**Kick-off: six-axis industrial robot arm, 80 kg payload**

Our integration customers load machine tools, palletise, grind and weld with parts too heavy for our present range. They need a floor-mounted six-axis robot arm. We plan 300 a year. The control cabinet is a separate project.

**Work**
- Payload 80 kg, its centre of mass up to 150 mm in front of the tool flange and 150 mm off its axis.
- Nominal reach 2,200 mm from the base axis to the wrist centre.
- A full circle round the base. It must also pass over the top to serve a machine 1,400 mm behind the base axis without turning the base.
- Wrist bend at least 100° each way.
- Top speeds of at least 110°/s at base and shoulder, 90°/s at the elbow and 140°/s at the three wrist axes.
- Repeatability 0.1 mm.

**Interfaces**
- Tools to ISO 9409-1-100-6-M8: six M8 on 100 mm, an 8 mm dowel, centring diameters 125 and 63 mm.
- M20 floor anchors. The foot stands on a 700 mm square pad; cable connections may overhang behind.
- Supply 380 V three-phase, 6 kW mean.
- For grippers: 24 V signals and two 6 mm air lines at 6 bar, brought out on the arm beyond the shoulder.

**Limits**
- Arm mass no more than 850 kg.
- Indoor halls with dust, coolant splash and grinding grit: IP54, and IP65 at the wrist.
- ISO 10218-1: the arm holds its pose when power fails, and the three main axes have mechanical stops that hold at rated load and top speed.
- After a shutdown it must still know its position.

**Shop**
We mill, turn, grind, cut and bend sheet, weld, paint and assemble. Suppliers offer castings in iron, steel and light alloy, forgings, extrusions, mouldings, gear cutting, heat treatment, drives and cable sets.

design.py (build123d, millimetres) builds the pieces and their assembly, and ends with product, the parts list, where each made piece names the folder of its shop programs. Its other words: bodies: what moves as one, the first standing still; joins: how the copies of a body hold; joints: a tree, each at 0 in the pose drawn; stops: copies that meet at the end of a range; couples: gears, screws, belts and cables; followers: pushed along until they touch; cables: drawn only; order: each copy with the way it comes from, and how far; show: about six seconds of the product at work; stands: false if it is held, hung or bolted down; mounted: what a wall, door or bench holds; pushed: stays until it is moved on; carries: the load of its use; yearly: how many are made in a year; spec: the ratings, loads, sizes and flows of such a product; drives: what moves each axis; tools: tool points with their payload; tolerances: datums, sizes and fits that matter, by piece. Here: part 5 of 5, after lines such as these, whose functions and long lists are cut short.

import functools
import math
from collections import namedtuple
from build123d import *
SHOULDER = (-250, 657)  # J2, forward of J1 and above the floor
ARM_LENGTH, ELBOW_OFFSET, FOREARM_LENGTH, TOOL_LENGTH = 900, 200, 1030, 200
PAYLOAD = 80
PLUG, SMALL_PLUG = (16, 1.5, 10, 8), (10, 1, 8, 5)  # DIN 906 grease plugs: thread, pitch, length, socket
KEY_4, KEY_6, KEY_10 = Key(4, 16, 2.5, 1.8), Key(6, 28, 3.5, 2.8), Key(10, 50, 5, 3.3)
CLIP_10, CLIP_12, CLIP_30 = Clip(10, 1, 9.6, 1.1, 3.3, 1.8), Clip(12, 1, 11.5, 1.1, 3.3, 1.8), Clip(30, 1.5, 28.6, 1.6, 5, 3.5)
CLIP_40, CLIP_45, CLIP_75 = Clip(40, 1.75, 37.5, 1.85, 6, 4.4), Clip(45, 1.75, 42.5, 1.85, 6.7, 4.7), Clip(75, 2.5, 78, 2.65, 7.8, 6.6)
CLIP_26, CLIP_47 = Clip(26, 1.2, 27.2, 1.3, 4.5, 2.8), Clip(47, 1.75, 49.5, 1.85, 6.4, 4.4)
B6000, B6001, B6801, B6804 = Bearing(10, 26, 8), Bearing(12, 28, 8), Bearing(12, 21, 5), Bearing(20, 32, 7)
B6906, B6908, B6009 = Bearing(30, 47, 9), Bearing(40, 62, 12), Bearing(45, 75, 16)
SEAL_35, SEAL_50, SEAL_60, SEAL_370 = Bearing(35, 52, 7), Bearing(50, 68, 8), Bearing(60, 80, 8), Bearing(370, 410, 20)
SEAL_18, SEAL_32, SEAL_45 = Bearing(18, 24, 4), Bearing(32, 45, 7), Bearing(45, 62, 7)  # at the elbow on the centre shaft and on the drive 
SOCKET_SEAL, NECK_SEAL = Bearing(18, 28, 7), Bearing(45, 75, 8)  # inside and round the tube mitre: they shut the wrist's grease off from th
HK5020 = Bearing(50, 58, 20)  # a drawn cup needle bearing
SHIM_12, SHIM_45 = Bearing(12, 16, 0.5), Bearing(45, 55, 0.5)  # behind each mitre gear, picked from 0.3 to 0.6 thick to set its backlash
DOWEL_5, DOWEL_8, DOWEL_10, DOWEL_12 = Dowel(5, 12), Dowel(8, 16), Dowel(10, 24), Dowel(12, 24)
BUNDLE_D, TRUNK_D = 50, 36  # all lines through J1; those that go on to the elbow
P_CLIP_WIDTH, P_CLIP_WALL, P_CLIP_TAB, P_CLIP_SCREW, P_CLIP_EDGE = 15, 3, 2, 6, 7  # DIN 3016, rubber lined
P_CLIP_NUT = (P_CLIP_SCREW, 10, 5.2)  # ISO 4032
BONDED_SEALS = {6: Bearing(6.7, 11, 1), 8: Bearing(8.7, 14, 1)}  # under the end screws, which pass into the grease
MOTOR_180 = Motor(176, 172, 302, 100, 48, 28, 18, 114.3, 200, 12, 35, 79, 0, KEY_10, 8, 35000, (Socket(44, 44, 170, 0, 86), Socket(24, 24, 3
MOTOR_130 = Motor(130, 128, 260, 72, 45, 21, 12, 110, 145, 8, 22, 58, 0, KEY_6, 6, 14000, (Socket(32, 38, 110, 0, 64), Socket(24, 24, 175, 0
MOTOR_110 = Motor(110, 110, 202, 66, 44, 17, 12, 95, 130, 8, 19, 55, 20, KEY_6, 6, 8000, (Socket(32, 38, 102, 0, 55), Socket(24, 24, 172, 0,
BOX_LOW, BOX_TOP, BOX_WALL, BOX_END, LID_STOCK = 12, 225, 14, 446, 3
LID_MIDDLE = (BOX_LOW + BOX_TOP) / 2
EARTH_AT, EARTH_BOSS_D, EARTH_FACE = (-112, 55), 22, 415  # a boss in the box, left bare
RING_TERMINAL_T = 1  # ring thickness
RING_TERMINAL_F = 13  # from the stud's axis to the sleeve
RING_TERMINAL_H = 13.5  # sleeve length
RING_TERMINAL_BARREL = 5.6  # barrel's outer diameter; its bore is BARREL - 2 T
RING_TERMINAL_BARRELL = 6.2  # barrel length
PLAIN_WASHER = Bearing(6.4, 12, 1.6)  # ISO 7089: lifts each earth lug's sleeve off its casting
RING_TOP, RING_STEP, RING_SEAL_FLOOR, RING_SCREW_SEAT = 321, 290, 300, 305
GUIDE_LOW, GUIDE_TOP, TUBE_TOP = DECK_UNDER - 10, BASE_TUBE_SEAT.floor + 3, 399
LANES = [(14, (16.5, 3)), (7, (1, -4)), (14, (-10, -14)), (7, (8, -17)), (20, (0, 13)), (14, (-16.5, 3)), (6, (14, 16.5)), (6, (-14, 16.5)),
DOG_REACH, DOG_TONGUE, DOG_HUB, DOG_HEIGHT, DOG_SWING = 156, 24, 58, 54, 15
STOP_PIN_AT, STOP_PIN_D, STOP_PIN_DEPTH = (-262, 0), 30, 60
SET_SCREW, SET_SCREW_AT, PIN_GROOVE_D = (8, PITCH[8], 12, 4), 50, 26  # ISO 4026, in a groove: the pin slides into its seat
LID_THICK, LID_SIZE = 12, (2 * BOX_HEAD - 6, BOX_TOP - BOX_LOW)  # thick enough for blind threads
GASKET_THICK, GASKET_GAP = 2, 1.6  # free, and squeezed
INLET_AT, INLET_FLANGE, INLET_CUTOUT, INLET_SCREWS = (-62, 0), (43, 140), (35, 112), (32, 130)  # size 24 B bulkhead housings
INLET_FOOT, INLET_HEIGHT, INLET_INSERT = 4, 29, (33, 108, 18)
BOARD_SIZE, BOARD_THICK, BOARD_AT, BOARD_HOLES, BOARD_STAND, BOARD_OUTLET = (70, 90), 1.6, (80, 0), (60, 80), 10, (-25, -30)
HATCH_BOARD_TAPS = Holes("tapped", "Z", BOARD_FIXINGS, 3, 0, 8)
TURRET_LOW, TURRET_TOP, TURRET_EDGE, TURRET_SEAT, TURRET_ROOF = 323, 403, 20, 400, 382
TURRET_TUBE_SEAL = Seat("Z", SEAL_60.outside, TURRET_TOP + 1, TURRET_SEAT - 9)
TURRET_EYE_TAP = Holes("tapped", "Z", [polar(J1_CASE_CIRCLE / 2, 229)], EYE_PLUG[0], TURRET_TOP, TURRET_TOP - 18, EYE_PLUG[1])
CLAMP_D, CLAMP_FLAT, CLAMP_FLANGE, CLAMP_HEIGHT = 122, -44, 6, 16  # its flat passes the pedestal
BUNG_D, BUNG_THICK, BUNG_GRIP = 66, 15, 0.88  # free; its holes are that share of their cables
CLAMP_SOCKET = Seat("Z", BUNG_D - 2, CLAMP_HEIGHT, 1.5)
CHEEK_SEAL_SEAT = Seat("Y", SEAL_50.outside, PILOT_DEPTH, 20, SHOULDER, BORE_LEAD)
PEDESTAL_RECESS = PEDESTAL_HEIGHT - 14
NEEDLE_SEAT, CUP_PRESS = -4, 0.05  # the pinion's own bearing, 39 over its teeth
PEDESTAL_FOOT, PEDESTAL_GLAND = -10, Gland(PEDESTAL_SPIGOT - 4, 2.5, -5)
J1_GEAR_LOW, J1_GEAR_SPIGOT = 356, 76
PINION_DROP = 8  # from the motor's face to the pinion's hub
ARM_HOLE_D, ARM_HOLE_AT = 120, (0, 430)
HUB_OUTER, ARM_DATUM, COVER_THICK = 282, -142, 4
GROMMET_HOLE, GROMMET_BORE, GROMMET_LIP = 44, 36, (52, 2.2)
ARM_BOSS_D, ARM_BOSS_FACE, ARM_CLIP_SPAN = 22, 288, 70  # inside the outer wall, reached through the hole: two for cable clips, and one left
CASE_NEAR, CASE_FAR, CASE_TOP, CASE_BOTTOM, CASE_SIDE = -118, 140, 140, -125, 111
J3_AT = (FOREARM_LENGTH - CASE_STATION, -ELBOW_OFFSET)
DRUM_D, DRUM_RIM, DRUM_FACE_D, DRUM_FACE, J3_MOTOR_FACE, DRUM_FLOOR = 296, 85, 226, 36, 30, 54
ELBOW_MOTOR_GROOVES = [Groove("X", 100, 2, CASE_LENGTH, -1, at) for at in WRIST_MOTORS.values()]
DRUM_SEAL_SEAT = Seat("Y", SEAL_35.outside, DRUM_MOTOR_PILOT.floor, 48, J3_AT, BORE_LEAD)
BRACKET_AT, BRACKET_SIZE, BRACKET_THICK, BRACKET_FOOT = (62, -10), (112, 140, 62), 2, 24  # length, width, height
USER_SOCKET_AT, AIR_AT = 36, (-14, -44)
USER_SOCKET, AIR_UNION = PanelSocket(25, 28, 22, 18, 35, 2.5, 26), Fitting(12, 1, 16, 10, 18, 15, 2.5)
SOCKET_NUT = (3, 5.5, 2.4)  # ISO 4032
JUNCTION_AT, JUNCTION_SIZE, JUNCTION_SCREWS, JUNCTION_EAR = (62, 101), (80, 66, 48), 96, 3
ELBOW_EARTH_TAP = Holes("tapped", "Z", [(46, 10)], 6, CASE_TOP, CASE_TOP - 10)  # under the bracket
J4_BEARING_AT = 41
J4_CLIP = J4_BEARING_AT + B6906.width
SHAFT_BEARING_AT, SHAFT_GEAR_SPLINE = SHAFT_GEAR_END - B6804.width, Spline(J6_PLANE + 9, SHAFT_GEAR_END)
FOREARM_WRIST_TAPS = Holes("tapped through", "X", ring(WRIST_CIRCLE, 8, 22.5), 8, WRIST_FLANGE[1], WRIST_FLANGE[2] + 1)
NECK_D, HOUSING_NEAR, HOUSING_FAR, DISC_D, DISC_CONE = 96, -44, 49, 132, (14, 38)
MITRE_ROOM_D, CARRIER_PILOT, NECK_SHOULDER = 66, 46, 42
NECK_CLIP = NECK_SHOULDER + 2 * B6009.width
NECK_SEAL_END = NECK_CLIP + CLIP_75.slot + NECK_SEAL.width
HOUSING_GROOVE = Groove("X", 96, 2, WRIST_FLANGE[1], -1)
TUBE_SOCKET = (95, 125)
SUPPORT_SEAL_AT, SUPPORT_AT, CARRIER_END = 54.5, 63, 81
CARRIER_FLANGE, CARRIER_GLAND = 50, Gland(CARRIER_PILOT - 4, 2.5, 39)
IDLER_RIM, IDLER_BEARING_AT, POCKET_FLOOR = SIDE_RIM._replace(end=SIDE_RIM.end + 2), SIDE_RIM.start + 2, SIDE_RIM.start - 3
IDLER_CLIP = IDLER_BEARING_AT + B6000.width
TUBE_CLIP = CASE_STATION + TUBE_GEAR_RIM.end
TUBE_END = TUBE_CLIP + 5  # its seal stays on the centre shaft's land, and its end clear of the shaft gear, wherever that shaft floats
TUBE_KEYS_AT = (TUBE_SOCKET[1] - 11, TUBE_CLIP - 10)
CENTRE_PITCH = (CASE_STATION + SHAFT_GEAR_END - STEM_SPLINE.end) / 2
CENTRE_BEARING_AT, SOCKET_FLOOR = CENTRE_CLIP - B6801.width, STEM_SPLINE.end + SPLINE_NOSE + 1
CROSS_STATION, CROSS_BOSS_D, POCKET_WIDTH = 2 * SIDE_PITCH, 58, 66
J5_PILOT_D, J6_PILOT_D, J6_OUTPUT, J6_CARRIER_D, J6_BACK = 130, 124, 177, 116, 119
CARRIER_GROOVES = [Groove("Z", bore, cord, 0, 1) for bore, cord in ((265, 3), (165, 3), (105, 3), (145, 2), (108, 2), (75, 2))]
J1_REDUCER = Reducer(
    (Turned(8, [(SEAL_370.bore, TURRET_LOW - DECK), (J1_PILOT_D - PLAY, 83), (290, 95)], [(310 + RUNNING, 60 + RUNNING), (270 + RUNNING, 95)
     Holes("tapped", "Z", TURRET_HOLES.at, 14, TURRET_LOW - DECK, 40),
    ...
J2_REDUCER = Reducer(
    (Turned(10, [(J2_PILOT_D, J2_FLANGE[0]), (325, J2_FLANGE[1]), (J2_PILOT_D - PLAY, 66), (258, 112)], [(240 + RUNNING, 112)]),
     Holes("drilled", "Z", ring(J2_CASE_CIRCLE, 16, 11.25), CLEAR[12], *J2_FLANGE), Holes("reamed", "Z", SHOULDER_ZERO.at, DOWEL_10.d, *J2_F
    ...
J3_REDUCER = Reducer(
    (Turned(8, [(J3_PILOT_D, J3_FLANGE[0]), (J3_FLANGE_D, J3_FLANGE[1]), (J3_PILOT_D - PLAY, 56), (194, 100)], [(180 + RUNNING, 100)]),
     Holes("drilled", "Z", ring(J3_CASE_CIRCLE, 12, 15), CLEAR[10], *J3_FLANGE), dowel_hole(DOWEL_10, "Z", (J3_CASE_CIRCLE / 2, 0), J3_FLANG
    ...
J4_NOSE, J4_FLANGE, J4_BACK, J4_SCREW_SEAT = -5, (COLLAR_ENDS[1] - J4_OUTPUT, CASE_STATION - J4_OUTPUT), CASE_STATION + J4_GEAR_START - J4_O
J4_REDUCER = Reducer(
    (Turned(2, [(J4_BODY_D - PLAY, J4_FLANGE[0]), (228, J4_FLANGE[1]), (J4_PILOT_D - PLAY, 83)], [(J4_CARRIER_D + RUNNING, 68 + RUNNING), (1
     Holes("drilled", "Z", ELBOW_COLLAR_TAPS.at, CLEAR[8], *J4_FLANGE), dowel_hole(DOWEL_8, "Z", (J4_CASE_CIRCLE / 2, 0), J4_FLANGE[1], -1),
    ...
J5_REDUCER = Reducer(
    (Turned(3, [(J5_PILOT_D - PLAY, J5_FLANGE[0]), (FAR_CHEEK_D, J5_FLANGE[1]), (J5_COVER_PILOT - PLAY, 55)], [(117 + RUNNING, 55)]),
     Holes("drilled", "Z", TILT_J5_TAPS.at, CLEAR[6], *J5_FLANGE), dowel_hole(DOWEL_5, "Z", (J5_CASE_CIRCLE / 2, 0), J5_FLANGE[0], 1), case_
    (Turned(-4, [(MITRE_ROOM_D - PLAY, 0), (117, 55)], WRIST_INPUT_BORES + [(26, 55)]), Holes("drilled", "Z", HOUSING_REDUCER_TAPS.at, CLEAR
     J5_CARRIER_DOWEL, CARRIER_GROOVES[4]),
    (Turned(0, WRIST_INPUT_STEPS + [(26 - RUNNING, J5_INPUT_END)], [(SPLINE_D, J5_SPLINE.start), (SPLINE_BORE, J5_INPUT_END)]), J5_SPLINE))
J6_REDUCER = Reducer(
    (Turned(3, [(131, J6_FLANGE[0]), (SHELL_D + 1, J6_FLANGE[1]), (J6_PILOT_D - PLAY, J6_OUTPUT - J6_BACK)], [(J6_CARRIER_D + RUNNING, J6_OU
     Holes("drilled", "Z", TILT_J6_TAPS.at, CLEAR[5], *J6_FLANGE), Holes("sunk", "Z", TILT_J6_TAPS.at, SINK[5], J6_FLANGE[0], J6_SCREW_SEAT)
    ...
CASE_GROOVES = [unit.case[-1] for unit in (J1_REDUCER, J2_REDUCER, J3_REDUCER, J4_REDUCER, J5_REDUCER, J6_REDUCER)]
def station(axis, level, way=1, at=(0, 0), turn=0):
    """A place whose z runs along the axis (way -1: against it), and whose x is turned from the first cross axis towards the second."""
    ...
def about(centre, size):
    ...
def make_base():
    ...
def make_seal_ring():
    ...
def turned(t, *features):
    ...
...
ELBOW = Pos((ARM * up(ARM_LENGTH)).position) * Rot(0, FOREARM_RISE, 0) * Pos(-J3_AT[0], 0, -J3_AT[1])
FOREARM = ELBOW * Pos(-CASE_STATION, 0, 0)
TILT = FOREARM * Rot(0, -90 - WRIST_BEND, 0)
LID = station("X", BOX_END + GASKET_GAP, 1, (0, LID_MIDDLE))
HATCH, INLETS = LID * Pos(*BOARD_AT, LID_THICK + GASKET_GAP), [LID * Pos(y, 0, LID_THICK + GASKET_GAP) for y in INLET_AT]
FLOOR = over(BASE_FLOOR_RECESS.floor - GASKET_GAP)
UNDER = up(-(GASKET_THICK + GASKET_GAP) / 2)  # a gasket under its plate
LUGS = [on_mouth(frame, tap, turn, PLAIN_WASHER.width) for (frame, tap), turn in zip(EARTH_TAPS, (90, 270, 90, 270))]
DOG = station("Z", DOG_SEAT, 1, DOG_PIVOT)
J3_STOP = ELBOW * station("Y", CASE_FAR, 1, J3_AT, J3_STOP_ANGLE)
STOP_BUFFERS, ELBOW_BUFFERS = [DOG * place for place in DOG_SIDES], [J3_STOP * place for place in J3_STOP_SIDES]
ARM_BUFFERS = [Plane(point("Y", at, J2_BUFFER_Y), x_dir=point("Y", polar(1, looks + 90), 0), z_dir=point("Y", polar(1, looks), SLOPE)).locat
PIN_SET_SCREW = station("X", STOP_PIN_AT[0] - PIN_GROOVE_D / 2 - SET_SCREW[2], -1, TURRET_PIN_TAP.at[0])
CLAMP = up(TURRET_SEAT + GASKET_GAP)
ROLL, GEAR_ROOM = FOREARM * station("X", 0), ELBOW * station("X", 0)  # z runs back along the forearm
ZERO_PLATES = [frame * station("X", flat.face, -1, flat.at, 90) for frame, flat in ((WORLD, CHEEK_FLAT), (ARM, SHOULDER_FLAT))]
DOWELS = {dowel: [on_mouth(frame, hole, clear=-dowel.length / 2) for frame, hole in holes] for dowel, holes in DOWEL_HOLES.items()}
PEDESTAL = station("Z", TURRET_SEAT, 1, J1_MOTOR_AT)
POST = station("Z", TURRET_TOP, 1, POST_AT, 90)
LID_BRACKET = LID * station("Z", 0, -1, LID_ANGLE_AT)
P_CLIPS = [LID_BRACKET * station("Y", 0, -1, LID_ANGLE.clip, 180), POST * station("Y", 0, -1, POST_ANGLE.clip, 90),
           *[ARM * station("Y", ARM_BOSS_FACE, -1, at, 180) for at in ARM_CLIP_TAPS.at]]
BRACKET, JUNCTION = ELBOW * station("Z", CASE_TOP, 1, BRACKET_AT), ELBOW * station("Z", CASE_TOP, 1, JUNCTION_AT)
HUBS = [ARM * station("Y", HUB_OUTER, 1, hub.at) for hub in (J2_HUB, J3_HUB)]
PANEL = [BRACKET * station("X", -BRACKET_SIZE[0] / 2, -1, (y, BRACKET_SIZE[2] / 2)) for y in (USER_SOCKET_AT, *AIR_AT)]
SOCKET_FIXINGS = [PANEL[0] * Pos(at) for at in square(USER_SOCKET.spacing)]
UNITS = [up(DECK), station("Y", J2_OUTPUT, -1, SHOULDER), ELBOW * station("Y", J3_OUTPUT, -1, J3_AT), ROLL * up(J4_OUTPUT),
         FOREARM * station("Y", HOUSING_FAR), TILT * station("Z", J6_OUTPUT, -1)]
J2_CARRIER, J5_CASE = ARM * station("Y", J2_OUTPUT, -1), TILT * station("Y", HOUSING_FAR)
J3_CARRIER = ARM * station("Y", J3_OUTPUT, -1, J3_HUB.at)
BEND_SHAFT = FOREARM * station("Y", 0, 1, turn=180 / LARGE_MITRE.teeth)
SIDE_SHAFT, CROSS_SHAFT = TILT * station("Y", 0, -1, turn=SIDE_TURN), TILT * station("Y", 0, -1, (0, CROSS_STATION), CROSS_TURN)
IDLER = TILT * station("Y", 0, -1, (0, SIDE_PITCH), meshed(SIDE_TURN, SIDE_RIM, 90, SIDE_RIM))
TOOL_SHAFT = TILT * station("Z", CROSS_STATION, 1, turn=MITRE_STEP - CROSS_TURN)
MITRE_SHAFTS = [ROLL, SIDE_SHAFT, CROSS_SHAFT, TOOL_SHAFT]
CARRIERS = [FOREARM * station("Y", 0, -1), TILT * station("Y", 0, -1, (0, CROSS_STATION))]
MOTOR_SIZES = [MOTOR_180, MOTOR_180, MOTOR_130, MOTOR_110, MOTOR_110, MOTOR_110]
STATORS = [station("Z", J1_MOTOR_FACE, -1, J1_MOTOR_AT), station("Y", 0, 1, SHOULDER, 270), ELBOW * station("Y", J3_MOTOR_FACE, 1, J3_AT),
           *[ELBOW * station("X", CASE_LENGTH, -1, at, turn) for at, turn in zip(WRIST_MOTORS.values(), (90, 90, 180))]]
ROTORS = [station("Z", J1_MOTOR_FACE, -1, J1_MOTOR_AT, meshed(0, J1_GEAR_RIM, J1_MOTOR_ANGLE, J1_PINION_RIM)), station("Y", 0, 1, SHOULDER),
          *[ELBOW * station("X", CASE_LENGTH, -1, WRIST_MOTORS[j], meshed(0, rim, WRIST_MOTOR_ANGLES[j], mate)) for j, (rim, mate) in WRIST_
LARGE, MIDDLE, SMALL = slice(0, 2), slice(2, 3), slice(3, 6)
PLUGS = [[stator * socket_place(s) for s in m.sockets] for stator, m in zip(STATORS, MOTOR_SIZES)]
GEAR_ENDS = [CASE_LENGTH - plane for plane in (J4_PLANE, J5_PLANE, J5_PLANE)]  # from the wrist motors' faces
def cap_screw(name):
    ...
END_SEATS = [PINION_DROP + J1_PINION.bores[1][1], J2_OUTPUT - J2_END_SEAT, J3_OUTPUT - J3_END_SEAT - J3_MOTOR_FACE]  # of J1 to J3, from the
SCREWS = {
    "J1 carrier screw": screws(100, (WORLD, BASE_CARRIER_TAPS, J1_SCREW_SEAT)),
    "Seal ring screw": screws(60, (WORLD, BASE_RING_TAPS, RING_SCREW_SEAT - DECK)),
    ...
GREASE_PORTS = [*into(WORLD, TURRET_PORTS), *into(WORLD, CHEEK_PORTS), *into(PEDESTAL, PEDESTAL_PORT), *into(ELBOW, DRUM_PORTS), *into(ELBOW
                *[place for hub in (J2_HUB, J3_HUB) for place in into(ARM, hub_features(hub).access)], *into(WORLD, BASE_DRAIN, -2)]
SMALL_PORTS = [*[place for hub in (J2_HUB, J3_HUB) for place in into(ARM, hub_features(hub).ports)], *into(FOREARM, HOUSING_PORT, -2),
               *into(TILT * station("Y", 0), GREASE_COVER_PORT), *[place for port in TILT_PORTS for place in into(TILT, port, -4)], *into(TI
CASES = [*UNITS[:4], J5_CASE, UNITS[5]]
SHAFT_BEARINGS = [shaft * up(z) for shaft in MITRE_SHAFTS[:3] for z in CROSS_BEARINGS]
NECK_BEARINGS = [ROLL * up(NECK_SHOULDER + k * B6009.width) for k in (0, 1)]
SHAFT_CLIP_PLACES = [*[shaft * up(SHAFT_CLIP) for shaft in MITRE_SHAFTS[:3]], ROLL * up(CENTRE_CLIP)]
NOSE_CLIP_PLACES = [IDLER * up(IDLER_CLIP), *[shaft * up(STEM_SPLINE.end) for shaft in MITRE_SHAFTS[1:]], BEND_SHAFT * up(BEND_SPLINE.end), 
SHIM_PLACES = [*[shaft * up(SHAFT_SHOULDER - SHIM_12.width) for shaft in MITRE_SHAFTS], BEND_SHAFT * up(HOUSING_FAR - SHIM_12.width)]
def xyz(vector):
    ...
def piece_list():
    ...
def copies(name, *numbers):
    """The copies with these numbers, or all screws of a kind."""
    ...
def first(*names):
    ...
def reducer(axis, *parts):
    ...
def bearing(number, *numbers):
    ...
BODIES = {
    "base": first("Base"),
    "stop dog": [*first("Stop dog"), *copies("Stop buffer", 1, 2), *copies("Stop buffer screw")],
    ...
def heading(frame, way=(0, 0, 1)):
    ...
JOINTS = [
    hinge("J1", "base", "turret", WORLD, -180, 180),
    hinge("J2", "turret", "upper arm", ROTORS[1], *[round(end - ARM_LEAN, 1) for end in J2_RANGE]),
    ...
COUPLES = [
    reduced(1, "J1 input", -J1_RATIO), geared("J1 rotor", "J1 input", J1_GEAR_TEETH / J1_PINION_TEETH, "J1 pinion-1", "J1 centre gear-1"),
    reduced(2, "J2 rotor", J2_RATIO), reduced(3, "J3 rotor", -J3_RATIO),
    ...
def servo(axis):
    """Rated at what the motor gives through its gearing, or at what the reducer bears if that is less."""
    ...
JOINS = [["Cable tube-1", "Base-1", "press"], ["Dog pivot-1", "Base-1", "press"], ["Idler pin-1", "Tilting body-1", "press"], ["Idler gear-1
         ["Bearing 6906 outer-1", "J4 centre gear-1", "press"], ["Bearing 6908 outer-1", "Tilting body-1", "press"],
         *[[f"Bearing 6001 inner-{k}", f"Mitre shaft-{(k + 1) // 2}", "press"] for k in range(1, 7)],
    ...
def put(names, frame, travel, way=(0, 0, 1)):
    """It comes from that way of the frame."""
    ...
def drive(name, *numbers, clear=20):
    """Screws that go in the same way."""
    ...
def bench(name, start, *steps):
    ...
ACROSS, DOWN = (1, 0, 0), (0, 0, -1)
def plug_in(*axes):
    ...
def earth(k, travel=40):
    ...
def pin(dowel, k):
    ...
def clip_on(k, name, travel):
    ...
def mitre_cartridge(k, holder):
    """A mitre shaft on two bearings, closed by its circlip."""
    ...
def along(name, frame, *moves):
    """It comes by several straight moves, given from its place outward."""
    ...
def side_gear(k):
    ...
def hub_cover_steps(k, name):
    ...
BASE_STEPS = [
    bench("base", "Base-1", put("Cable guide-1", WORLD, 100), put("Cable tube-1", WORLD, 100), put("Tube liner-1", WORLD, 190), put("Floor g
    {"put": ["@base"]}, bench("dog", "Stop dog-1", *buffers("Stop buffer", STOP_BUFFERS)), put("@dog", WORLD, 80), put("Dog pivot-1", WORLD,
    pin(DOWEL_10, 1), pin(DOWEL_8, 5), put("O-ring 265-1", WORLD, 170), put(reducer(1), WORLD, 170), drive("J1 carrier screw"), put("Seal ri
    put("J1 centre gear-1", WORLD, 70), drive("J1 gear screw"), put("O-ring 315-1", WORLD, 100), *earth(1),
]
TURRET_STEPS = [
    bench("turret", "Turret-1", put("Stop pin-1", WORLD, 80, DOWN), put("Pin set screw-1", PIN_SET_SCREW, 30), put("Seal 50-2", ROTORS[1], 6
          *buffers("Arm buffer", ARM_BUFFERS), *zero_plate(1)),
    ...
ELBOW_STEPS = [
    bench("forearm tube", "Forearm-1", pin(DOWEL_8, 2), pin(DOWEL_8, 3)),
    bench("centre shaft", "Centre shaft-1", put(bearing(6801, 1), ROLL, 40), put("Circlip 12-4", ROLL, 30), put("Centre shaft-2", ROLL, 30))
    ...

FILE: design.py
# The wrist goes on with its keyway turned to the key, and the small mitre is turned until its spline enters; guide and middle bearing hold both shafts within their lead-ins
WRIST_STEPS = [
    bench("neck gears", *mitre_cartridge(1, "Tube mitre-1"), put("Socket seal-1", ROLL, 50), put("Shim 45-1", ROLL, 100),
          put(bearing(6009, 1), ROLL, 100), put(bearing(6009, 2), ROLL, 80), put("Circlip 45-1", ROLL, 60)),
    bench("wrist", "Wrist housing-1", put("@neck gears", ROLL, 150), put("Circlip 75-1", ROLL, 90), put("Neck seal-1", ROLL, 90), put("O-ring 96-1", ROLL, 20), put("Small plug-5", FOREARM, 20)),
    put("@wrist", ROLL, 100, DOWN),
    *[along(name, FOREARM, (-45, 0, 0), (0, *at)) for name, at in zip(copies("Wrist screw"), FOREARM_WRIST_TAPS.at)],
    bench("J6 unit", reducer(6), pin(DOWEL_8, 4)),
    bench("J6 reducer", "Mitre shaft-4", put("Shim 12-4", TOOL_SHAFT, 80), put("@J6 unit", TOOL_SHAFT, 80), put("Circlip 10-4", TOOL_SHAFT, 20),
          put("O-ring 129-2", TOOL_SHAFT, 70, DOWN)),
    bench("cross gears", *mitre_cartridge(3, "Bearing carrier-2"), put("O-ring 42-2", CROSS_SHAFT, 40, DOWN)),
    bench("side gears", *mitre_cartridge(2, "Bearing carrier-1"), put("O-ring 42-1", SIDE_SHAFT, 40, DOWN)),
    bench("idler", "Idler gear-1", put(bearing(6000, 1), IDLER, 20), put("Circlip 26-1", IDLER, 20)),
    bench("tilting body", "Tilting body-1", put("Idler pin-1", IDLER, 70), *[put(f"Small plug-{k}", SMALL_PORTS[k - 1], 20) for k in range(7, 11)], pin(DOWEL_5, 2), pin(DOWEL_5, 3)),
    put("@tilting body", TILT, 170), bench("J5 unit", reducer(5), pin(DOWEL_5, 1)),
    bench("J5 reducer", "Bend mitre-1", put("Shim 12-5", BEND_SHAFT, 70), put("@J5 unit", BEND_SHAFT, 70), put("Circlip 10-5", BEND_SHAFT, 20),
          put("O-ring 108-1", BEND_SHAFT, 40, DOWN)),
    put("@J5 reducer", BEND_SHAFT, 80), drive("J5 carrier screw"), put("O-ring 129-1", BEND_SHAFT, 30), put("Grease cover-1", BEND_SHAFT, 40), drive("J5 case screw"), put("Small plug-6", BEND_SHAFT, 20),
    put("@J6 reducer", TILT, 70), drive("J6 case screw"), put("O-ring 75-1", TILT, 20), put("Tool flange-1", TILT, 20), drive("Tool flange screw"),
    put("@side gears", SIDE_SHAFT, 110), put("@cross gears", CROSS_SHAFT, 110), drive("Bearing carrier screw", clear=60),
    put("Seal 45-1", SIDE_SHAFT, 70), put(bearing(6908, 1), SIDE_SHAFT, 70), put("Circlip 40-1", SIDE_SHAFT, 60),
    *side_gear(2), *side_gear(3), put("@idler", IDLER, 50), put("Circlip 10-1", IDLER, 40),
    bench("wrist cover", "Wrist cover-1", put("Cover ring-1", IDLER, 20, DOWN)), put("@wrist cover", IDLER, 20), drive("Wrist cover screw"),
]
# The harness comes finished and tested, and is drawn in last, from the elbow down. Its lower ends are contact modules of 15 x 34, which pass
# the hub covers, the harness clamp and the cable tube one by one, and then clip into the inlets; grommets and bung are slit, and the clips open
HARNESS_STEPS = [
    put("Junction box-1", JUNCTION, 70), drive("Bracket screw", 5, 6, clear=70), *plug_in(3, 4, 5, 6), *hub_cover_steps(2, "Elbow cover"),
    *clip_on(4, "Cable clip 36-3", 170), *clip_on(3, "Cable clip 36-2", 170), *earth(4, 170), *hub_cover_steps(1, "Shoulder cover"), *clip_on(2, "Cable clip 36-1", 40), *plug_in(1, 2),
    along("Cable bung-1", WORLD, (0, 0, 25), (300, 0, 0)), along("Clamp saddle-1", WORLD, (0, 1, 0), (0, 0, 25), (0, 40, 0), (300, 0, 0)),
    *[along(name, WORLD, (0, 52, 0), (0, 0, 30), (300, 0, 0)) for name in copies("Saddle screw")],
    bench("lid", "Base lid-1", put(copies("Inlet gasket", 1, 2), LID, 10), put(first("Power inlet", "Signal inlet"), LID, 40), drive("Inlet screw"),
          put("Harness bracket-1", LID, 20, DOWN), drive("Lid bracket screw"), *clip_on(1, "Cable clip 50-1", 40)),
    put("Lid gasket-1", LID, 20), put("@lid", LID, 190), drive("Lid screw"),
    bench("hatch", "Battery hatch-1", put(copies("Standoff", 1, 2, 3, 4), LID, 30, DOWN), put("Battery board-1", LID, 30, DOWN), drive("Board screw")),
    put("Hatch gasket-1", LID, 20), put("@hatch", LID, 60), drive("Hatch screw"),
]

# ---------------------------------------------------------------- harness
# Rails, all from the control cabinet, behind its breaker and fuses, through the two inlets in the base's lid:
#   380 V three-phase from six servo drives, with earth: J1 and J2 26 A each (65 A peak) on 4 x 4 mm2 cables of their own, through 70 A contacts and 75 A plugs;
#     J3 11 A (28 A peak) on 4 x 2.5 mm2 through 40 A contacts, and J4, J5, J6 6 A each (15 A peak) on 4 x 1 mm2 through 16 A contacts,
#     in the power trunk as far as the junction box and then each on its lead to a 30 A plug
#   24 V 5 A from the cabinet's brake outputs: a pair in each motor's power cable releases its spring-applied brake; the stop circuit cuts drives and brakes together
#   5 V 0.2 A from each drive's feedback port: J1 and J2 encoders on their own shielded cables, J3 to J6 through the signal trunk
#   3.6 V 0.3 mA from the two lithium cells on the battery board, behind diodes and a fuse, through the signal inlet, keeps the six encoders' turn counts
#   24 V 2 A user I/O through the signal trunk, and two 6 mm air lines at 6 bar beside it, to the bracket on the elbow
#   earth: 6 mm2 from the power inlet to a screw of its own on the base and on the turret, and through the power trunk to one on the elbow;
#     from the junction box a wire runs back to one in the upper arm; the inlets' housings earth the lid, and each motor has its earth core
# The lines are robot cable for 180 degrees of twist a metre, and each joint twists a free length between two grips, in a braided sleeve that isn't drawn, simplified:
#   J1 1.2 m, from the lid's clip round a loop in the base and up the tube to the harness clamp (150 degrees a metre);
#   J2 1 m, from the post's clip to the lower one in the arm (115); J3 1 m, from the upper one to the junction box's strain reliefs (140)
PLUS_X, MINUS_X, PLUS_Y, MINUS_Y, UP = (1, 0, 0), (-1, 0, 0), (0, 1, 0), (0, -1, 0), (0, 0, 1)
BUNG_TOP, INLET_TAIL = TURRET_SEAT + GASKET_GAP + CLAMP_SOCKET.floor + BUNG_THICK, LID_THICK + GASKET_GAP - INLET_INSERT[2]
EARTH_WIRE = (RING_TERMINAL_F - 0.8 + RING_TERMINAL_BARRELL, RING_TERMINAL_F + RING_TERMINAL_H + 2)  # from the lug's barrel, and out of its sleeve
INLET_BACK, POWER, SIGNAL = BOX_END + GASKET_GAP + INLET_TAIL, *INLET_AT
LOOP_START, POST_LOOP = [clip * Pos(loop_middle(d)[0], 0, loop_middle(d)[1]) for clip, d in zip(P_CLIPS, (BUNDLE_D, TRUNK_D))]
LOOP_BEND, LOOP_TURN = 90, 80  # radii: up into the tube, and round the base
LOOP_PLAN = [*[(LOOP_START.position.X + s * P_CLIP_WIDTH / 2, LOOP_START.position.Y, 180) for s in (1, -1)], (110, -95, 205), (-60, -150, 180), (-2 * LOOP_TURN, -50, 90),
             (-2 * LOOP_TURN, LOOP_BEND, 90), (-LOOP_TURN, LOOP_BEND + LOOP_TURN, 0), (0, LOOP_BEND, -90)]  # places and bearings of the bundle's middle
LOOP = [*[Pos(x, y, LOOP_START.position.Z) * Rot(0, 0, bearing + 90) * Rot(90, 0, 0) for x, y, bearing in LOOP_PLAN], up(LOOP_START.position.Z + LOOP_BEND), up(GUIDE_LOW)]


def via(body, frame, *points):
    return [[body, xyz((frame * Pos(at)).position), heading(frame, Vector(way).normalized())] for at, way in points]


def to_plug(body, frame, axis, k, way):
    """Into the side of a motor's power plug (k = 0) or encoder plug."""
    radius, height = plug_neck(MOTOR_SIZES[axis - 1].sockets[k])
    return [[body, xyz((PLUGS[axis - 1][k] * up(height)).position - radius * Vector(heading(frame, way))), heading(frame, way)]]


def cable(d, *stretches, finish="black rubber"):
    return {"d": d, "finish": finish, "through": [at for stretch in stretches for at in stretch]}


def through_j1(lane, inlet, rise, *onward, **finish):
    """From an inlet through the lid's clip, round the loop and up its lane in the cable tube, to the bung."""
    d, (x, y) = LANES[lane]
    return cable(d, via("base", WORLD, ((INLET_BACK, inlet, LID_MIDDLE + rise), MINUS_X)), *[via("base", frame, ((x, y, 0), UP)) for frame in LOOP],
                 via("turret", WORLD, ((x, y, TURRET_SEAT), UP), ((x, y, BUNG_TOP), UP)), *onward, **finish)


def up_the_arm(beside, above):
    """Through the arm's two clips, and out of the elbow's hub to the junction box."""
    hub, top, y = HUB_OUTER + COVER_THICK + GROMMET_LIP[1], CASE_TOP + JUNCTION_SIZE[2] / 2 + above, ARM_BOSS_FACE - loop_middle(TRUNK_D)[1]
    return [*via("upper arm", ARM, *[((beside, y + above, z), UP) for z in about(ARM_HOLE_AT[1], ARM_CLIP_SPAN + P_CLIP_WIDTH)],
                 ((beside, 223 + above, ARM_LENGTH - 72), UP), ((beside, hub, ARM_LENGTH - above), PLUS_Y)),
            *via("elbow", ELBOW, ((J3_AT[0] + beside, hub + 10, J3_AT[1] - above), PLUS_Y), ((182 + beside, 372 + above, -138), (-0.65, 0, 0.75)), ((88 + beside, 350 + above, -32), (-0.6, -0.35, 0.7)),
                 ((40 + beside, 258 + 0.7 * above, 64 + 0.7 * above), (-0.05, -0.7, 0.7)), ((50 + beside, JUNCTION_AT[1] + JUNCTION_SIZE[1] / 2, top), MINUS_Y))]


def trunk(lane, inlet, rise, beside, above=0, **finish):
    """Through the post's clip, round the far side into the shoulder's hub, and up the arm."""
    (x, y), (across, at, height), hub = LANES[lane][1], POST_LOOP.position + Vector(beside, 0, above), HUB_OUTER + COVER_THICK + GROMMET_LIP[1]
    return through_j1(
        lane, inlet, rise,
        via("turret", WORLD, ((x - 8, y + 72, height), (-0.15, 1, 0)), ((across, at - P_CLIP_WIDTH / 2, height), PLUS_Y), ((across, 300, height), PLUS_Y),
            ((beside - 140, 410, 570 + above), (-1, 0, 0.9)), ((SHOULDER[0] + beside, 320, SHOULDER[1] + above), MINUS_Y)),
        via("upper arm", ARM, ((beside, hub, above), MINUS_Y), ((beside, 223 + above, 72), UP)), up_the_arm(beside, above), **finish)


def lead(d, y, z, points, axis, k, way):
    """From the junction box's rear to a motor on the elbow."""
    return cable(d, via("elbow", ELBOW, ((JUNCTION_AT[0] + JUNCTION_SIZE[0] / 2, y, z), PLUS_X), *points), to_plug("elbow", ELBOW, axis, k, way))


def from_lug(body, k):
    return via(body, LUGS[k - 1], *[((x, 0, RING_TERMINAL_BARREL / 2), PLUS_X) for x in EARTH_WIRE])


def to_lug(body, k):
    return [[body, at, [-v + 0 for v in way]] for _, at, way in from_lug(body, k)[::-1]]


def user_line(d, x, fitting, y, finish):
    z = CASE_TOP + BRACKET_SIZE[2] / 2
    return cable(d, via("elbow", ELBOW, ((x, JUNCTION_AT[1] - JUNCTION_SIZE[1] / 2, z), MINUS_Y), ((BRACKET_AT[0] - BRACKET_SIZE[0] / 2 + fitting.length, BRACKET_AT[1] + y, z), MINUS_X)), finish=finish)


CABLES = [
    through_j1(0, POWER, -4, via("turret", WORLD, ((105, 0, 590), (0.2, 0, 1))), to_plug("turret", WORLD, 1, 0, MINUS_Y)),
    through_j1(1, SIGNAL, -22, via("turret", WORLD, ((35, -10, 600), UP), ((45, -14, 785), UP)), to_plug("turret", WORLD, 1, 1, MINUS_X)),
    through_j1(2, POWER, -28, via("turret", WORLD, ((-47, -37, 460), (-1, -0.65, 0)), ((-120, -100, 465), (-1, -1, 0.5))), to_plug("turret", WORLD, 2, 0, MINUS_X)),
    through_j1(3, SIGNAL, -42, via("turret", WORLD, ((-30, -35, 443), (-1, -0.3, 0)), ((-105, -95, 445), (-0.5, -1, 0.3)), ((-150, -220, 590), (-0.2, -1, 0.8))), to_plug("turret", WORLD, 2, 1, MINUS_Y)),
    trunk(4, POWER, 20, 7.5), trunk(5, SIGNAL, 0, -10.5), trunk(6, SIGNAL, 46, -5, 12, finish="grey plastic"), trunk(7, SIGNAL, 32, -5, -12, finish="grey plastic"),
    lead(12, 108, 176, [((255, 12, 90), DOWN), ((262, 12, -50), DOWN), ((328, 5, -150), (0.3, -0.3, -1))], 3, 0, MINUS_Y),
    lead(7, 122, 176, [((275, 12, 90), DOWN), ((282, 12, -50), DOWN), ((340, -40, -140), (0, -1, -0.2))], 3, 1, DOWN),
    lead(10, 95, 152, [((135, 95, 152), PLUS_X)], 4, 0, PLUS_X),
    lead(7, 122, 152, [((215, 118, 125), (1, -0.1, -0.3))], 4, 1, PLUS_X),
    lead(10, 78, 176, [], 5, 0, MINUS_Y), lead(7, 92, 176, [], 5, 1, MINUS_Y),
    lead(10, 78, 152, [((180, 14, 60), DOWN), ((200, -30, 0), MINUS_Y), ((223, -105, 0), MINUS_Y)], 6, 0, DOWN),
    lead(7, 108, 152, [((200, 50, 140), (1, -1, -0.3)), ((235, 14, 50), DOWN), ((270, -30, 0), (0.5, -1, 0)), ((293, -100, 0), MINUS_Y)], 6, 1, DOWN),
    user_line(8, 60, USER_SOCKET, USER_SOCKET_AT, "black rubber"), *[user_line(6, x, AIR_UNION, y, "grey plastic") for x, y in zip((76, 88), AIR_AT)],
    cable(4, via("base", HATCH, ((BOARD_OUTLET[0], -BOARD_OUTLET[1], -BOARD_STAND - BOARD_THICK - 7), DOWN)), via("base", LID, ((36, 24, -130), MINUS_X), ((SIGNAL + 11, 17, INLET_TAIL), UP))),  # slack for the hatch
    cable(5, from_lug("base", 1), via("base", WORLD, ((EARTH_FACE - 12, POWER - 22, LID_MIDDLE + 38), (0, 1, 0.6)), ((INLET_BACK, POWER, LID_MIDDLE + 48), PLUS_X)),
          finish="green plastic"),
    through_j1(8, POWER, -46, via("turret", WORLD, ((46, 10, 446), (0.4, 1, 0))), to_lug("turret", 2), finish="green plastic"),
    cable(5, from_lug("elbow", 3), via("elbow", LUGS[2], ((JUNCTION_AT[1] - JUNCTION_SIZE[1] / 2 - ELBOW_EARTH_TAP.at[0][1], 0, RING_TERMINAL_BARREL / 2), PLUS_X)), finish="green plastic"),
    cable(5, from_lug("upper arm", 4), via("upper arm", ARM, ((-60, 279, 355), DOWN), ((-36, 277, 331), PLUS_X), ((-11.5, 277, 355), UP)), up_the_arm(-11.5, 10), finish="green plastic"),
]

product = {
    "name": "Six-axis industrial robot arm, 80 kg",
    "yearly": 300,
    "pieces": piece_list(),
    "bodies": BODIES,
    "joins": JOINS,
    "joints": JOINTS,
    "couples": COUPLES,
    "stops": [{"joint": "stop dog", "at": way * DOG_SWING, "between": [buffer, "Base-1"]} for way, buffer in zip((-1, 1), copies("Stop buffer", 1, 2))],
    "followers": [{"joint": "stop dog", "between": ["Stop dog-1", "Stop pin-1"], "pushed": True}],
    "drives": [servo(axis) for axis in range(1, 7)],
    "tools": [{"on": "Tool flange-1", "at": xyz((TILT * up(TOOL_LENGTH)).position), "payload_kg": PAYLOAD}],
    "carries": [{"on": ["Tool flange-1"], "newtons": round(9.81 * PAYLOAD)}],
    "order": BASE_STEPS + TURRET_STEPS + ELBOW_STEPS + WRIST_STEPS + HARNESS_STEPS,
    "cables": CABLES,
    "show": [
        {"move": {"J1": -50, "J2": -55, "J3": -5, "J4": 0, "J5": 30, "J6": 0}, "seconds": 1.2},
        {"move": {"J2": -78, "J3": 4, "J5": 40, "J6": -90}, "seconds": 0.8},
        {"move": {"J1": 10, "J2": -30, "J3": 15, "J4": 90, "J5": 60, "J6": 90}, "seconds": 1.2},
        {"move": {"J1": 130, "J2": -65, "J3": 5, "J4": 0, "J5": 28, "J6": 270}, "seconds": 1.5},
        {"move": {"J1": 0, "J2": 0, "J3": 0, "J4": 0, "J5": 0, "J6": 0}, "seconds": 1.6},
    ],
    "stands": False,
    "mounted": ["Base-1"],
    "tolerances": {"together": [["Elbow housing", "J3 stop block"]]},  # both dowels share the stop's blow, so both are round, and their holes are reamed in line
    "spec": {"grams": 722000, "volts": 380, "watts": 6000, "ip": 54, "mates": [["Tool flange-1", "PCD 100"]]},  # the wrist alone is IP65, and the watts are the whole robot's mean
}

if __name__ == "__main__":
    arm_buffer, elbow_buffer, zero_mark, centre_shaft = make_arm_buffer(), make_elbow_buffer(), make_zero_plate(), make_centre_shaft()
    buffer, washer, motor_gear, mitre_shaft, carrier, spur = make_stop_buffer(), make_end_washer(), make_motor_gear(), make_mitre_shaft(), make_bearing_carrier(), make_side_gear()
    assembly = Compound(children=[
        WORLD * make_base(),  # Base-1
        WORLD * make_seal_ring(),  # Seal ring-1
        WORLD * make_cable_tube(),  # Cable tube-1
        WORLD * make_cable_guide(),  # Cable guide-1
        WORLD * make_tube_liner(),  # Tube liner-1
        CLAMP * UNDER * make_clamp_gasket(),  # Clamp gasket-1
        CLAMP * make_harness_clamp(),  # Harness clamp-1
        CLAMP * up(CLAMP_SOCKET.floor) * make_cable_bung(),  # Cable bung-1
        CLAMP * up(CLAMP_FLANGE) * make_clamp_saddle(),  # Clamp saddle-1
        FLOOR * UNDER * make_floor_gasket(),  # Floor gasket-1
        FLOOR * make_floor_plate(),  # Floor plate-1
        *[lug * over(0) * make_flat_ring(PLAIN_WASHER) for lug in LUGS],  # Earth washer
        *[lug * make_ring_terminal_terminal() for lug in LUGS],  # Earth lug
        *[lug * make_ring_terminal_sleeve() for lug in LUGS],  # Earth lug sleeve
        *[lug * up(RING_TERMINAL_T) * make_spring_washer_washer() for lug in LUGS],  # Spring washer
        DOG * make_stop_dog(),  # Stop dog-1
        DOG * make_dog_pivot(),  # Dog pivot-1
        *[place * buffer for place in STOP_BUFFERS],  # Stop buffer
        *[place * arm_buffer for place in ARM_BUFFERS],  # Arm buffer
        *[place * elbow_buffer for place in ELBOW_BUFFERS],  # Elbow buffer
        J3_STOP * make_j3_stop_block(),  # J3 stop block-1
        *[place * zero_mark for place in ZERO_PLATES],  # Zero plate
        LID * UNDER * make_lid_gasket(),  # Lid gasket-1
        LID * make_base_lid(),  # Base lid-1
        *[place * UNDER * make_inlet_gasket() for place in INLETS],  # Inlet gasket
        INLETS[0] * make_inlet(),  # Power inlet-1
        INLETS[1] * make_inlet(),  # Signal inlet-1
        HATCH * UNDER * make_hatch_gasket(),  # Hatch gasket-1
        HATCH * make_battery_hatch(),  # Battery hatch-1
        *[place * make_standoff() for place in into(HATCH, HATCH_BOARD_TAPS)],  # Standoff
        HATCH * over(-BOARD_STAND) * make_battery_board(),  # Battery board-1
        up(J1_GEAR_LOW) * make_j1_centre_gear(),  # J1 centre gear-1
        ROTORS[0] * up(PINION_DROP) * make_j1_pinion(),  # J1 pinion-1
        WORLD * make_turret(),  # Turret-1
        station("Z", TURRET_LOW, 1, STOP_PIN_AT) * make_stop_pin(),  # Stop pin-1
        PIN_SET_SCREW * make_headless(SET_SCREW),  # Pin set screw-1
        PEDESTAL * make_motor_pedestal(),  # Motor pedestal-1
        POST * make_harness_post(),  # Harness post-1
        LID_BRACKET * make_harness_bracket(),  # Harness bracket-1
        P_CLIPS[0] * make_p_clip(BUNDLE_D),  # Cable clip 50-1
        *[place * make_p_clip(TRUNK_D) for place in P_CLIPS[1:]],  # Cable clip 36
        *[place * over(-COVER_THICK) * make_nut(*P_CLIP_NUT) for place in P_CLIPS[:2]],  # Clip nut
        on_mouth(WORLD, TURRET_EYE_TAP) * make_eye_plug(),  # Eye plug-1
        ARM * make_upper_arm(),  # Upper arm-1
        HUBS[0] * make_shoulder_cover(),  # Shoulder cover-1
        HUBS[1] * make_elbow_cover(),  # Elbow cover-1
        *[place * make_grommet() for place in HUBS],  # Grommet
        ELBOW * make_elbow_housing(),  # Elbow housing-1
        BRACKET * make_connector_bracket(),  # Connector bracket-1
        JUNCTION * make_junction_box(),  # Junction box-1
        PANEL[0] * make_user_socket(),  # User socket-1
        *[place * over(-BRACKET_THICK) * make_nut(*SOCKET_NUT) for place in SOCKET_FIXINGS],  # Socket nut
        *[place * make_fitting(AIR_UNION) for place in PANEL[1:]],  # Air union
        *[place * over(-BRACKET_THICK) * make_lock_nut(AIR_UNION) for place in PANEL[1:]],  # Air union nut
        ROTORS[3] * over(GEAR_ENDS[0]) * make_j4_pinion(),  # J4 pinion-1
        ROTORS[4] * over(GEAR_ENDS[1]) * motor_gear,  # Motor gear-1
        ROTORS[5] * up(MOTOR_110.collar) * motor_gear,  # Motor gear-2
        *[rotor * up(end) * washer for rotor, end in zip(ROTORS[SMALL], GEAR_ENDS)],  # End washer
        GEAR_ROOM * make_j4_centre_gear(),  # J4 centre gear-1
        GEAR_ROOM * make_gear_spacer(),  # Gear spacer-1
        GEAR_ROOM * make_tube_gear(),  # Tube gear-1
        GEAR_ROOM * make_shaft_gear(),  # Shaft gear-1
        ROLL * make_root_collar(),  # Root collar-1
        FOREARM * make_forearm(),  # Forearm-1
        ROLL * make_drive_tube(),  # Drive tube-1
        ROLL * make_tube_guide(),  # Tube guide-1
        *[ROLL * up(k * CENTRE_PITCH) * centre_shaft for k in (0, 1)],  # Centre shaft
        FOREARM * make_wrist_housing(),  # Wrist housing-1
        ROLL * make_tube_mitre(),  # Tube mitre-1
        BEND_SHAFT * make_bend_mitre(),  # Bend mitre-1
        *[place * mitre_shaft for place in MITRE_SHAFTS],  # Mitre shaft
        *[place * carrier for place in CARRIERS],  # Bearing carrier
        *[place * spur for place in (SIDE_SHAFT, CROSS_SHAFT)],  # Side gear
        IDLER * make_idler_gear(),  # Idler gear-1
        IDLER * make_idler_pin(),  # Idler pin-1
        TILT * make_tilting_body(),  # Tilting body-1
        TILT * make_wrist_cover(),  # Wrist cover-1
        TILT * station("Y", 0) * make_grease_cover(),  # Grease cover-1
        TILT * make_tool_flange(),  # Tool flange-1
        *[place * make_motor_stator(MOTOR_180) for place in STATORS[LARGE]],  # Large motor stator
        *[place * make_motor_rotor(MOTOR_180) for place in ROTORS[LARGE]],  # Large motor rotor
        *[place * make_motor_brake(MOTOR_180) for place in STATORS[LARGE]],  # Large motor brake
        *[place * make_motor_encoder(MOTOR_180) for place in STATORS[LARGE]],  # Large motor encoder
        *[place * make_motor_stator(MOTOR_130) for place in STATORS[MIDDLE]],  # Middle motor stator
        *[place * make_motor_rotor(MOTOR_130) for place in ROTORS[MIDDLE]],  # Middle motor rotor
        *[place * make_motor_brake(MOTOR_130) for place in STATORS[MIDDLE]],  # Middle motor brake
        *[place * make_motor_encoder(MOTOR_130) for place in STATORS[MIDDLE]],  # Middle motor encoder
        *[place * make_motor_stator(MOTOR_110) for place in STATORS[SMALL]],  # Small motor stator
        *[place * make_motor_rotor(MOTOR_110) for place in ROTORS[SMALL]],  # Small motor rotor
        *[place * make_motor_brake(MOTOR_110) for place in STATORS[SMALL]],  # Small motor brake
        *[place * make_motor_encoder(MOTOR_110) for place in STATORS[SMALL]],  # Small motor encoder
        *[plugs[0] * make_plug(MOTOR_180.sockets[0]) for plugs in PLUGS[LARGE]],  # Large power plug
        *[plugs[0] * make_plug(MOTOR_110.sockets[0]) for plugs in PLUGS[MIDDLE] + PLUGS[SMALL]],  # Small power plug
        *[plugs[1] * make_plug(MOTOR_110.sockets[1]) for plugs in PLUGS],  # Encoder plug
        UNITS[0] * turned(*J1_REDUCER.case),  # J1 reducer case-1
        UNITS[0] * turned(*J1_REDUCER.carrier),  # J1 reducer carrier-1
        UNITS[0] * turned(*J1_REDUCER.input),  # J1 reducer input-1
        UNITS[1] * turned(*J2_REDUCER.case),  # J2 reducer case-1
        J2_CARRIER * turned(*J2_REDUCER.carrier),  # J2 reducer carrier-1
        UNITS[1] * turned(*J2_REDUCER.input),  # J2 reducer input-1
        UNITS[2] * turned(*J3_REDUCER.case),  # J3 reducer case-1
        J3_CARRIER * turned(*J3_REDUCER.carrier),  # J3 reducer carrier-1
        UNITS[2] * turned(*J3_REDUCER.input),  # J3 reducer input-1
        UNITS[3] * turned(*J4_REDUCER.case),  # J4 reducer case-1
        UNITS[3] * turned(*J4_REDUCER.carrier),  # J4 reducer carrier-1
        UNITS[3] * turned(*J4_REDUCER.input),  # J4 reducer input-1
        J5_CASE * turned(*J5_REDUCER.case),  # J5 reducer case-1
        UNITS[4] * turned(*J5_REDUCER.carrier),  # J5 reducer carrier-1
        BEND_SHAFT * up(HOUSING_FAR) * turned(*J5_REDUCER.input),  # J5 reducer input-1
        UNITS[5] * turned(*J6_REDUCER.case),  # J6 reducer case-1
        UNITS[5] * turned(*J6_REDUCER.carrier),  # J6 reducer carrier-1

        TOOL_SHAFT * over(J6_OUTPUT - CROSS_STATION) * turned(*J6_REDUCER.input),  # J6 reducer input-1
        IDLER * up(IDLER_BEARING_AT) * make_inner_ring(B6000),  # Bearing 6000 inner-1
        IDLER * up(IDLER_BEARING_AT) * make_outer_ring(B6000),  # Bearing 6000 outer-1
        ROLL * up(CENTRE_BEARING_AT) * make_inner_ring(B6801),  # Bearing 6801 inner-1
        ROLL * up(CENTRE_BEARING_AT) * make_outer_ring(B6801),  # Bearing 6801 outer-1
        GEAR_ROOM * up(SHAFT_BEARING_AT) * make_inner_ring(B6804),  # Bearing 6804 inner-1
        GEAR_ROOM * up(SHAFT_BEARING_AT) * make_outer_ring(B6804),  # Bearing 6804 outer-1
        GEAR_ROOM * up(J4_BEARING_AT) * make_inner_ring(B6906),  # Bearing 6906 inner-1
        GEAR_ROOM * up(J4_BEARING_AT) * make_outer_ring(B6906),  # Bearing 6906 outer-1
        CARRIERS[0] * up(SUPPORT_AT) * make_inner_ring(B6908),  # Bearing 6908 inner-1
        CARRIERS[0] * up(SUPPORT_AT) * make_outer_ring(B6908),  # Bearing 6908 outer-1
        *[place * make_inner_ring(B6001) for place in SHAFT_BEARINGS],  # Bearing 6001 inner
        *[place * make_outer_ring(B6001) for place in SHAFT_BEARINGS],  # Bearing 6001 outer
        *[place * make_inner_ring(B6009) for place in NECK_BEARINGS],  # Bearing 6009 inner
        *[place * make_outer_ring(B6009) for place in NECK_BEARINGS],  # Bearing 6009 outer
        over(RING_SEAL_FLOOR + SEAL_370.width) * make_shaft_seal(SEAL_370),  # Seal 370-1
        over(TURRET_TUBE_SEAL.floor + SEAL_60.width) * make_shaft_seal(SEAL_60),  # Seal 60-1
        *[place * make_shaft_seal(SEAL_50) for place in (PEDESTAL * over(PEDESTAL_RECESS), ROTORS[1] * up(CHEEK_SEAL_SEAT.floor - SEAL_50.width))],  # Seal 50
        ROTORS[2] * up(DRUM_SEAL_SEAT.floor - SEAL_35.width - J3_MOTOR_FACE) * make_shaft_seal(SEAL_35),  # Seal 35-1
        UNITS[3] * up(J4_NOSE) * make_shaft_seal(SEAL_32),  # Seal 32-1
        ROLL * up(TUBE_END - SEAL_18.width) * make_shaft_seal(SEAL_18),  # Seal 18-1
        ROLL * over(TUBE_SOCKET[0]) * make_shaft_seal(SOCKET_SEAL),  # Socket seal-1
        ROLL * over(NECK_SEAL_END) * make_shaft_seal(NECK_SEAL),  # Neck seal-1
        CARRIERS[0] * up(SUPPORT_SEAL_AT) * make_shaft_seal(SEAL_45),  # Seal 45-1
        PEDESTAL * up(NEEDLE_SEAT) * make_sleeve(HK5020),  # Needle bearing-1
        *[place * make_flat_ring(SHIM_12) for place in SHIM_PLACES],  # Shim 12
        ROLL * up(NECK_SHOULDER - SHIM_45.width) * make_flat_ring(SHIM_45),  # Shim 45-1
        *[place * make_dowel(DOWEL_12) for place in DOWELS[DOWEL_12]],  # Dowel 12
        *[place * make_diamond_pin(DOWEL_10) for place in DOWELS[DOWEL_10]],  # Dowel 10
        *[place * make_diamond_pin(DOWEL_8) for place in DOWELS[DOWEL_8]],  # Dowel 8
        *[place * make_diamond_pin(DOWEL_5) for place in DOWELS[DOWEL_5]],  # Dowel 5
        UNITS[0] * seated(CARRIER_GROOVES[0]) * make_o_ring(CARRIER_GROOVES[0]),  # O-ring 265-1
        UNITS[1] * seated(CARRIER_GROOVES[1]) * make_o_ring(CARRIER_GROOVES[1]),  # O-ring 165-1
        UNITS[2] * seated(CARRIER_GROOVES[2]) * make_o_ring(CARRIER_GROOVES[2]),  # O-ring 105-1
        UNITS[3] * seated(CARRIER_GROOVES[3]) * make_o_ring(CARRIER_GROOVES[3]),  # O-ring 145-1
        UNITS[4] * seated(CARRIER_GROOVES[4]) * make_o_ring(CARRIER_GROOVES[4]),  # O-ring 108-1
        UNITS[5] * seated(CARRIER_GROOVES[5]) * make_o_ring(CARRIER_GROOVES[5]),  # O-ring 75-1
        CASES[0] * seated(CASE_GROOVES[0]) * make_o_ring(CASE_GROOVES[0]),  # O-ring 315-1
        CASES[1] * seated(CASE_GROOVES[1]) * make_o_ring(CASE_GROOVES[1]),  # O-ring 281-1
        CASES[2] * seated(CASE_GROOVES[2]) * make_o_ring(CASE_GROOVES[2]),  # O-ring 215-1
        CASES[3] * seated(CASE_GROOVES[3]) * make_o_ring(CASE_GROOVES[3]),  # O-ring 181-1
        *[case * seated(groove) * make_o_ring(CASE_GROOVES[4]) for case, groove in zip(CASES[4:], CASE_GROOVES[4:])],  # O-ring 129
        FOREARM * seated(HOUSING_GROOVE) * make_o_ring(HOUSING_GROOVE),  # O-ring 96-1
        PEDESTAL * up(PEDESTAL_GLAND.middle) * make_o_ring(PEDESTAL_GLAND),  # O-ring 72-1
        *[place * up(CARRIER_GLAND.middle) * make_o_ring(CARRIER_GLAND) for place in CARRIERS],  # O-ring 42
        TILT * make_cover_ring(),  # Cover ring-1
        *[rotor * up(seat) * make_flat_ring(BONDED_SEALS[8]) for rotor, seat in zip(ROTORS[LARGE], END_SEATS)],  # Bonded seal 8
        ROTORS[2] * up(END_SEATS[2]) * make_flat_ring(BONDED_SEALS[6]),  # Bonded seal 6-1
        *[ELBOW * seated(groove) * make_o_ring(ELBOW_MOTOR_GROOVES[0]) for groove in ELBOW_MOTOR_GROOVES],  # O-ring 100
        *[ROLL * keyed(KEY_4, B6906.bore, middle) * make_key(KEY_4) for middle in TUBE_KEYS_AT],  # Key 4x16
        *[place * make_circlip(CLIP_10) for place in NOSE_CLIP_PLACES],  # Circlip 10
        *[place * make_circlip(CLIP_12) for place in SHAFT_CLIP_PLACES],  # Circlip 12
        IDLER * up(IDLER_CLIP) * make_circlip(CLIP_26),  # Circlip 26-1
        GEAR_ROOM * up(J4_CLIP) * make_circlip(CLIP_47),  # Circlip 47-1
        ROLL * up(TUBE_CLIP) * make_circlip(CLIP_30),  # Circlip 30-1
        CARRIERS[0] * up(SUPPORT_AT + B6908.width) * make_circlip(CLIP_40),  # Circlip 40-1
        ROLL * up(NECK_CLIP) * make_circlip(CLIP_45),  # Circlip 45-1
        ROLL * up(NECK_CLIP) * make_circlip(CLIP_75),  # Circlip 75-1
        *[place * make_headless(PLUG) for place in GREASE_PORTS],  # Grease plug
        *[place * make_headless(SMALL_PLUG) for place in SMALL_PORTS],  # Small plug
        *[place * cap_screw("J1 carrier screw") for place in SCREWS["J1 carrier screw"].places],  # J1 carrier screw
        *[place * cap_screw("Seal ring screw") for place in SCREWS["Seal ring screw"].places],  # Seal ring screw
        *[place * cap_screw("Lid screw") for place in SCREWS["Lid screw"].places],  # Lid screw
        *[place * cap_screw("Floor screw") for place in SCREWS["Floor screw"].places],  # Floor screw
        *[place * cap_screw("Earth screw") for place in SCREWS["Earth screw"].places],  # Earth screw
        *[place * cap_screw("Hatch screw") for place in SCREWS["Hatch screw"].places],  # Hatch screw
        *[place * cap_screw("Inlet screw") for place in SCREWS["Inlet screw"].places],  # Inlet screw
        *[place * cap_screw("Board screw") for place in SCREWS["Board screw"].places],  # Board screw
        *[place * cap_screw("J1 gear screw") for place in SCREWS["J1 gear screw"].places],  # J1 gear screw
        *[place * cap_screw("Turret screw") for place in SCREWS["Turret screw"].places],  # Turret screw
        *[place * cap_screw("Pedestal screw") for place in SCREWS["Pedestal screw"].places],  # Pedestal screw
        *[place * cap_screw("Large motor screw") for place in SCREWS["Large motor screw"].places],  # Large motor screw
        *[place * cap_screw("Large end screw") for place in SCREWS["Large end screw"].places],  # Large end screw
        *[place * cap_screw("Post screw") for place in SCREWS["Post screw"].places],  # Post screw
        *[place * cap_screw("Lid bracket screw") for place in SCREWS["Lid bracket screw"].places],  # Lid bracket screw
        *[place * cap_screw("Clip screw") for place in SCREWS["Clip screw"].places],  # Clip screw
        *[place * cap_screw("Clamp screw") for place in SCREWS["Clamp screw"].places],  # Clamp screw
        *[place * cap_screw("Saddle screw") for place in SCREWS["Saddle screw"].places],  # Saddle screw
        *[place * cap_screw("Stop buffer screw") for place in SCREWS["Stop buffer screw"].places],  # Stop buffer screw
        *[place * cap_screw("Arm buffer screw") for place in SCREWS["Arm buffer screw"].places],  # Arm buffer screw
        *[place * cap_screw("Elbow buffer screw") for place in SCREWS["Elbow buffer screw"].places],  # Elbow buffer screw
        *[place * cap_screw("Zero plate screw") for place in SCREWS["Zero plate screw"].places],  # Zero plate screw
        *[place * cap_screw("Stop block screw") for place in SCREWS["Stop block screw"].places],  # Stop block screw
        *[place * cap_screw("J2 case screw") for place in SCREWS["J2 case screw"].places],  # J2 case screw
        *[place * cap_screw("J2 carrier screw") for place in SCREWS["J2 carrier screw"].places],  # J2 carrier screw
        *[place * cap_screw("J3 carrier screw") for place in SCREWS["J3 carrier screw"].places],  # J3 carrier screw
        *[place * cap_screw("Hub cover screw") for place in SCREWS["Hub cover screw"].places],  # Hub cover screw
        *[place * cap_screw("J3 case screw") for place in SCREWS["J3 case screw"].places],  # J3 case screw
        *[place * cap_screw("J3 end screw") for place in SCREWS["J3 end screw"].places],  # J3 end screw
        *[place * cap_screw("Small motor screw") for place in SCREWS["Small motor screw"].places],  # Small motor screw
        *[place * cap_screw("J4 end screw") for place in SCREWS["J4 end screw"].places],  # J4 end screw
        *[place * cap_screw("Small end screw") for place in SCREWS["Small end screw"].places],  # Small end screw
        *[place * cap_screw("Bracket screw") for place in SCREWS["Bracket screw"].places],  # Bracket screw
        *[place * cap_screw("Socket screw") for place in SCREWS["Socket screw"].places],  # Socket screw
        *[place * cap_screw("Collar screw") for place in SCREWS["Collar screw"].places],  # Collar screw
        *[place * cap_screw("J4 carrier screw") for place in SCREWS["J4 carrier screw"].places],  # J4 carrier screw
        *[place * cap_screw("J4 gear screw") for place in SCREWS["J4 gear screw"].places],  # J4 gear screw
        *[place * cap_screw("Wrist screw") for place in SCREWS["Wrist screw"].places],  # Wrist screw
        *[place * cap_screw("J5 carrier screw") for place in SCREWS["J5 carrier screw"].places],  # J5 carrier screw
        *[place * cap_screw("J5 case screw") for place in SCREWS["J5 case screw"].places],  # J5 case screw
        *[place * cap_screw("Bearing carrier screw") for place in SCREWS["Bearing carrier screw"].places],  # Bearing carrier screw
        *[place * cap_screw("J6 case screw") for place in SCREWS["J6 case screw"].places],  # J6 case screw
        *[place * cap_screw("Tool flange screw") for place in SCREWS["Tool flange screw"].places],  # Tool flange screw
        *[place * cap_screw("Wrist cover screw") for place in SCREWS["Wrist cover screw"].places],  # Wrist cover screw
    ])
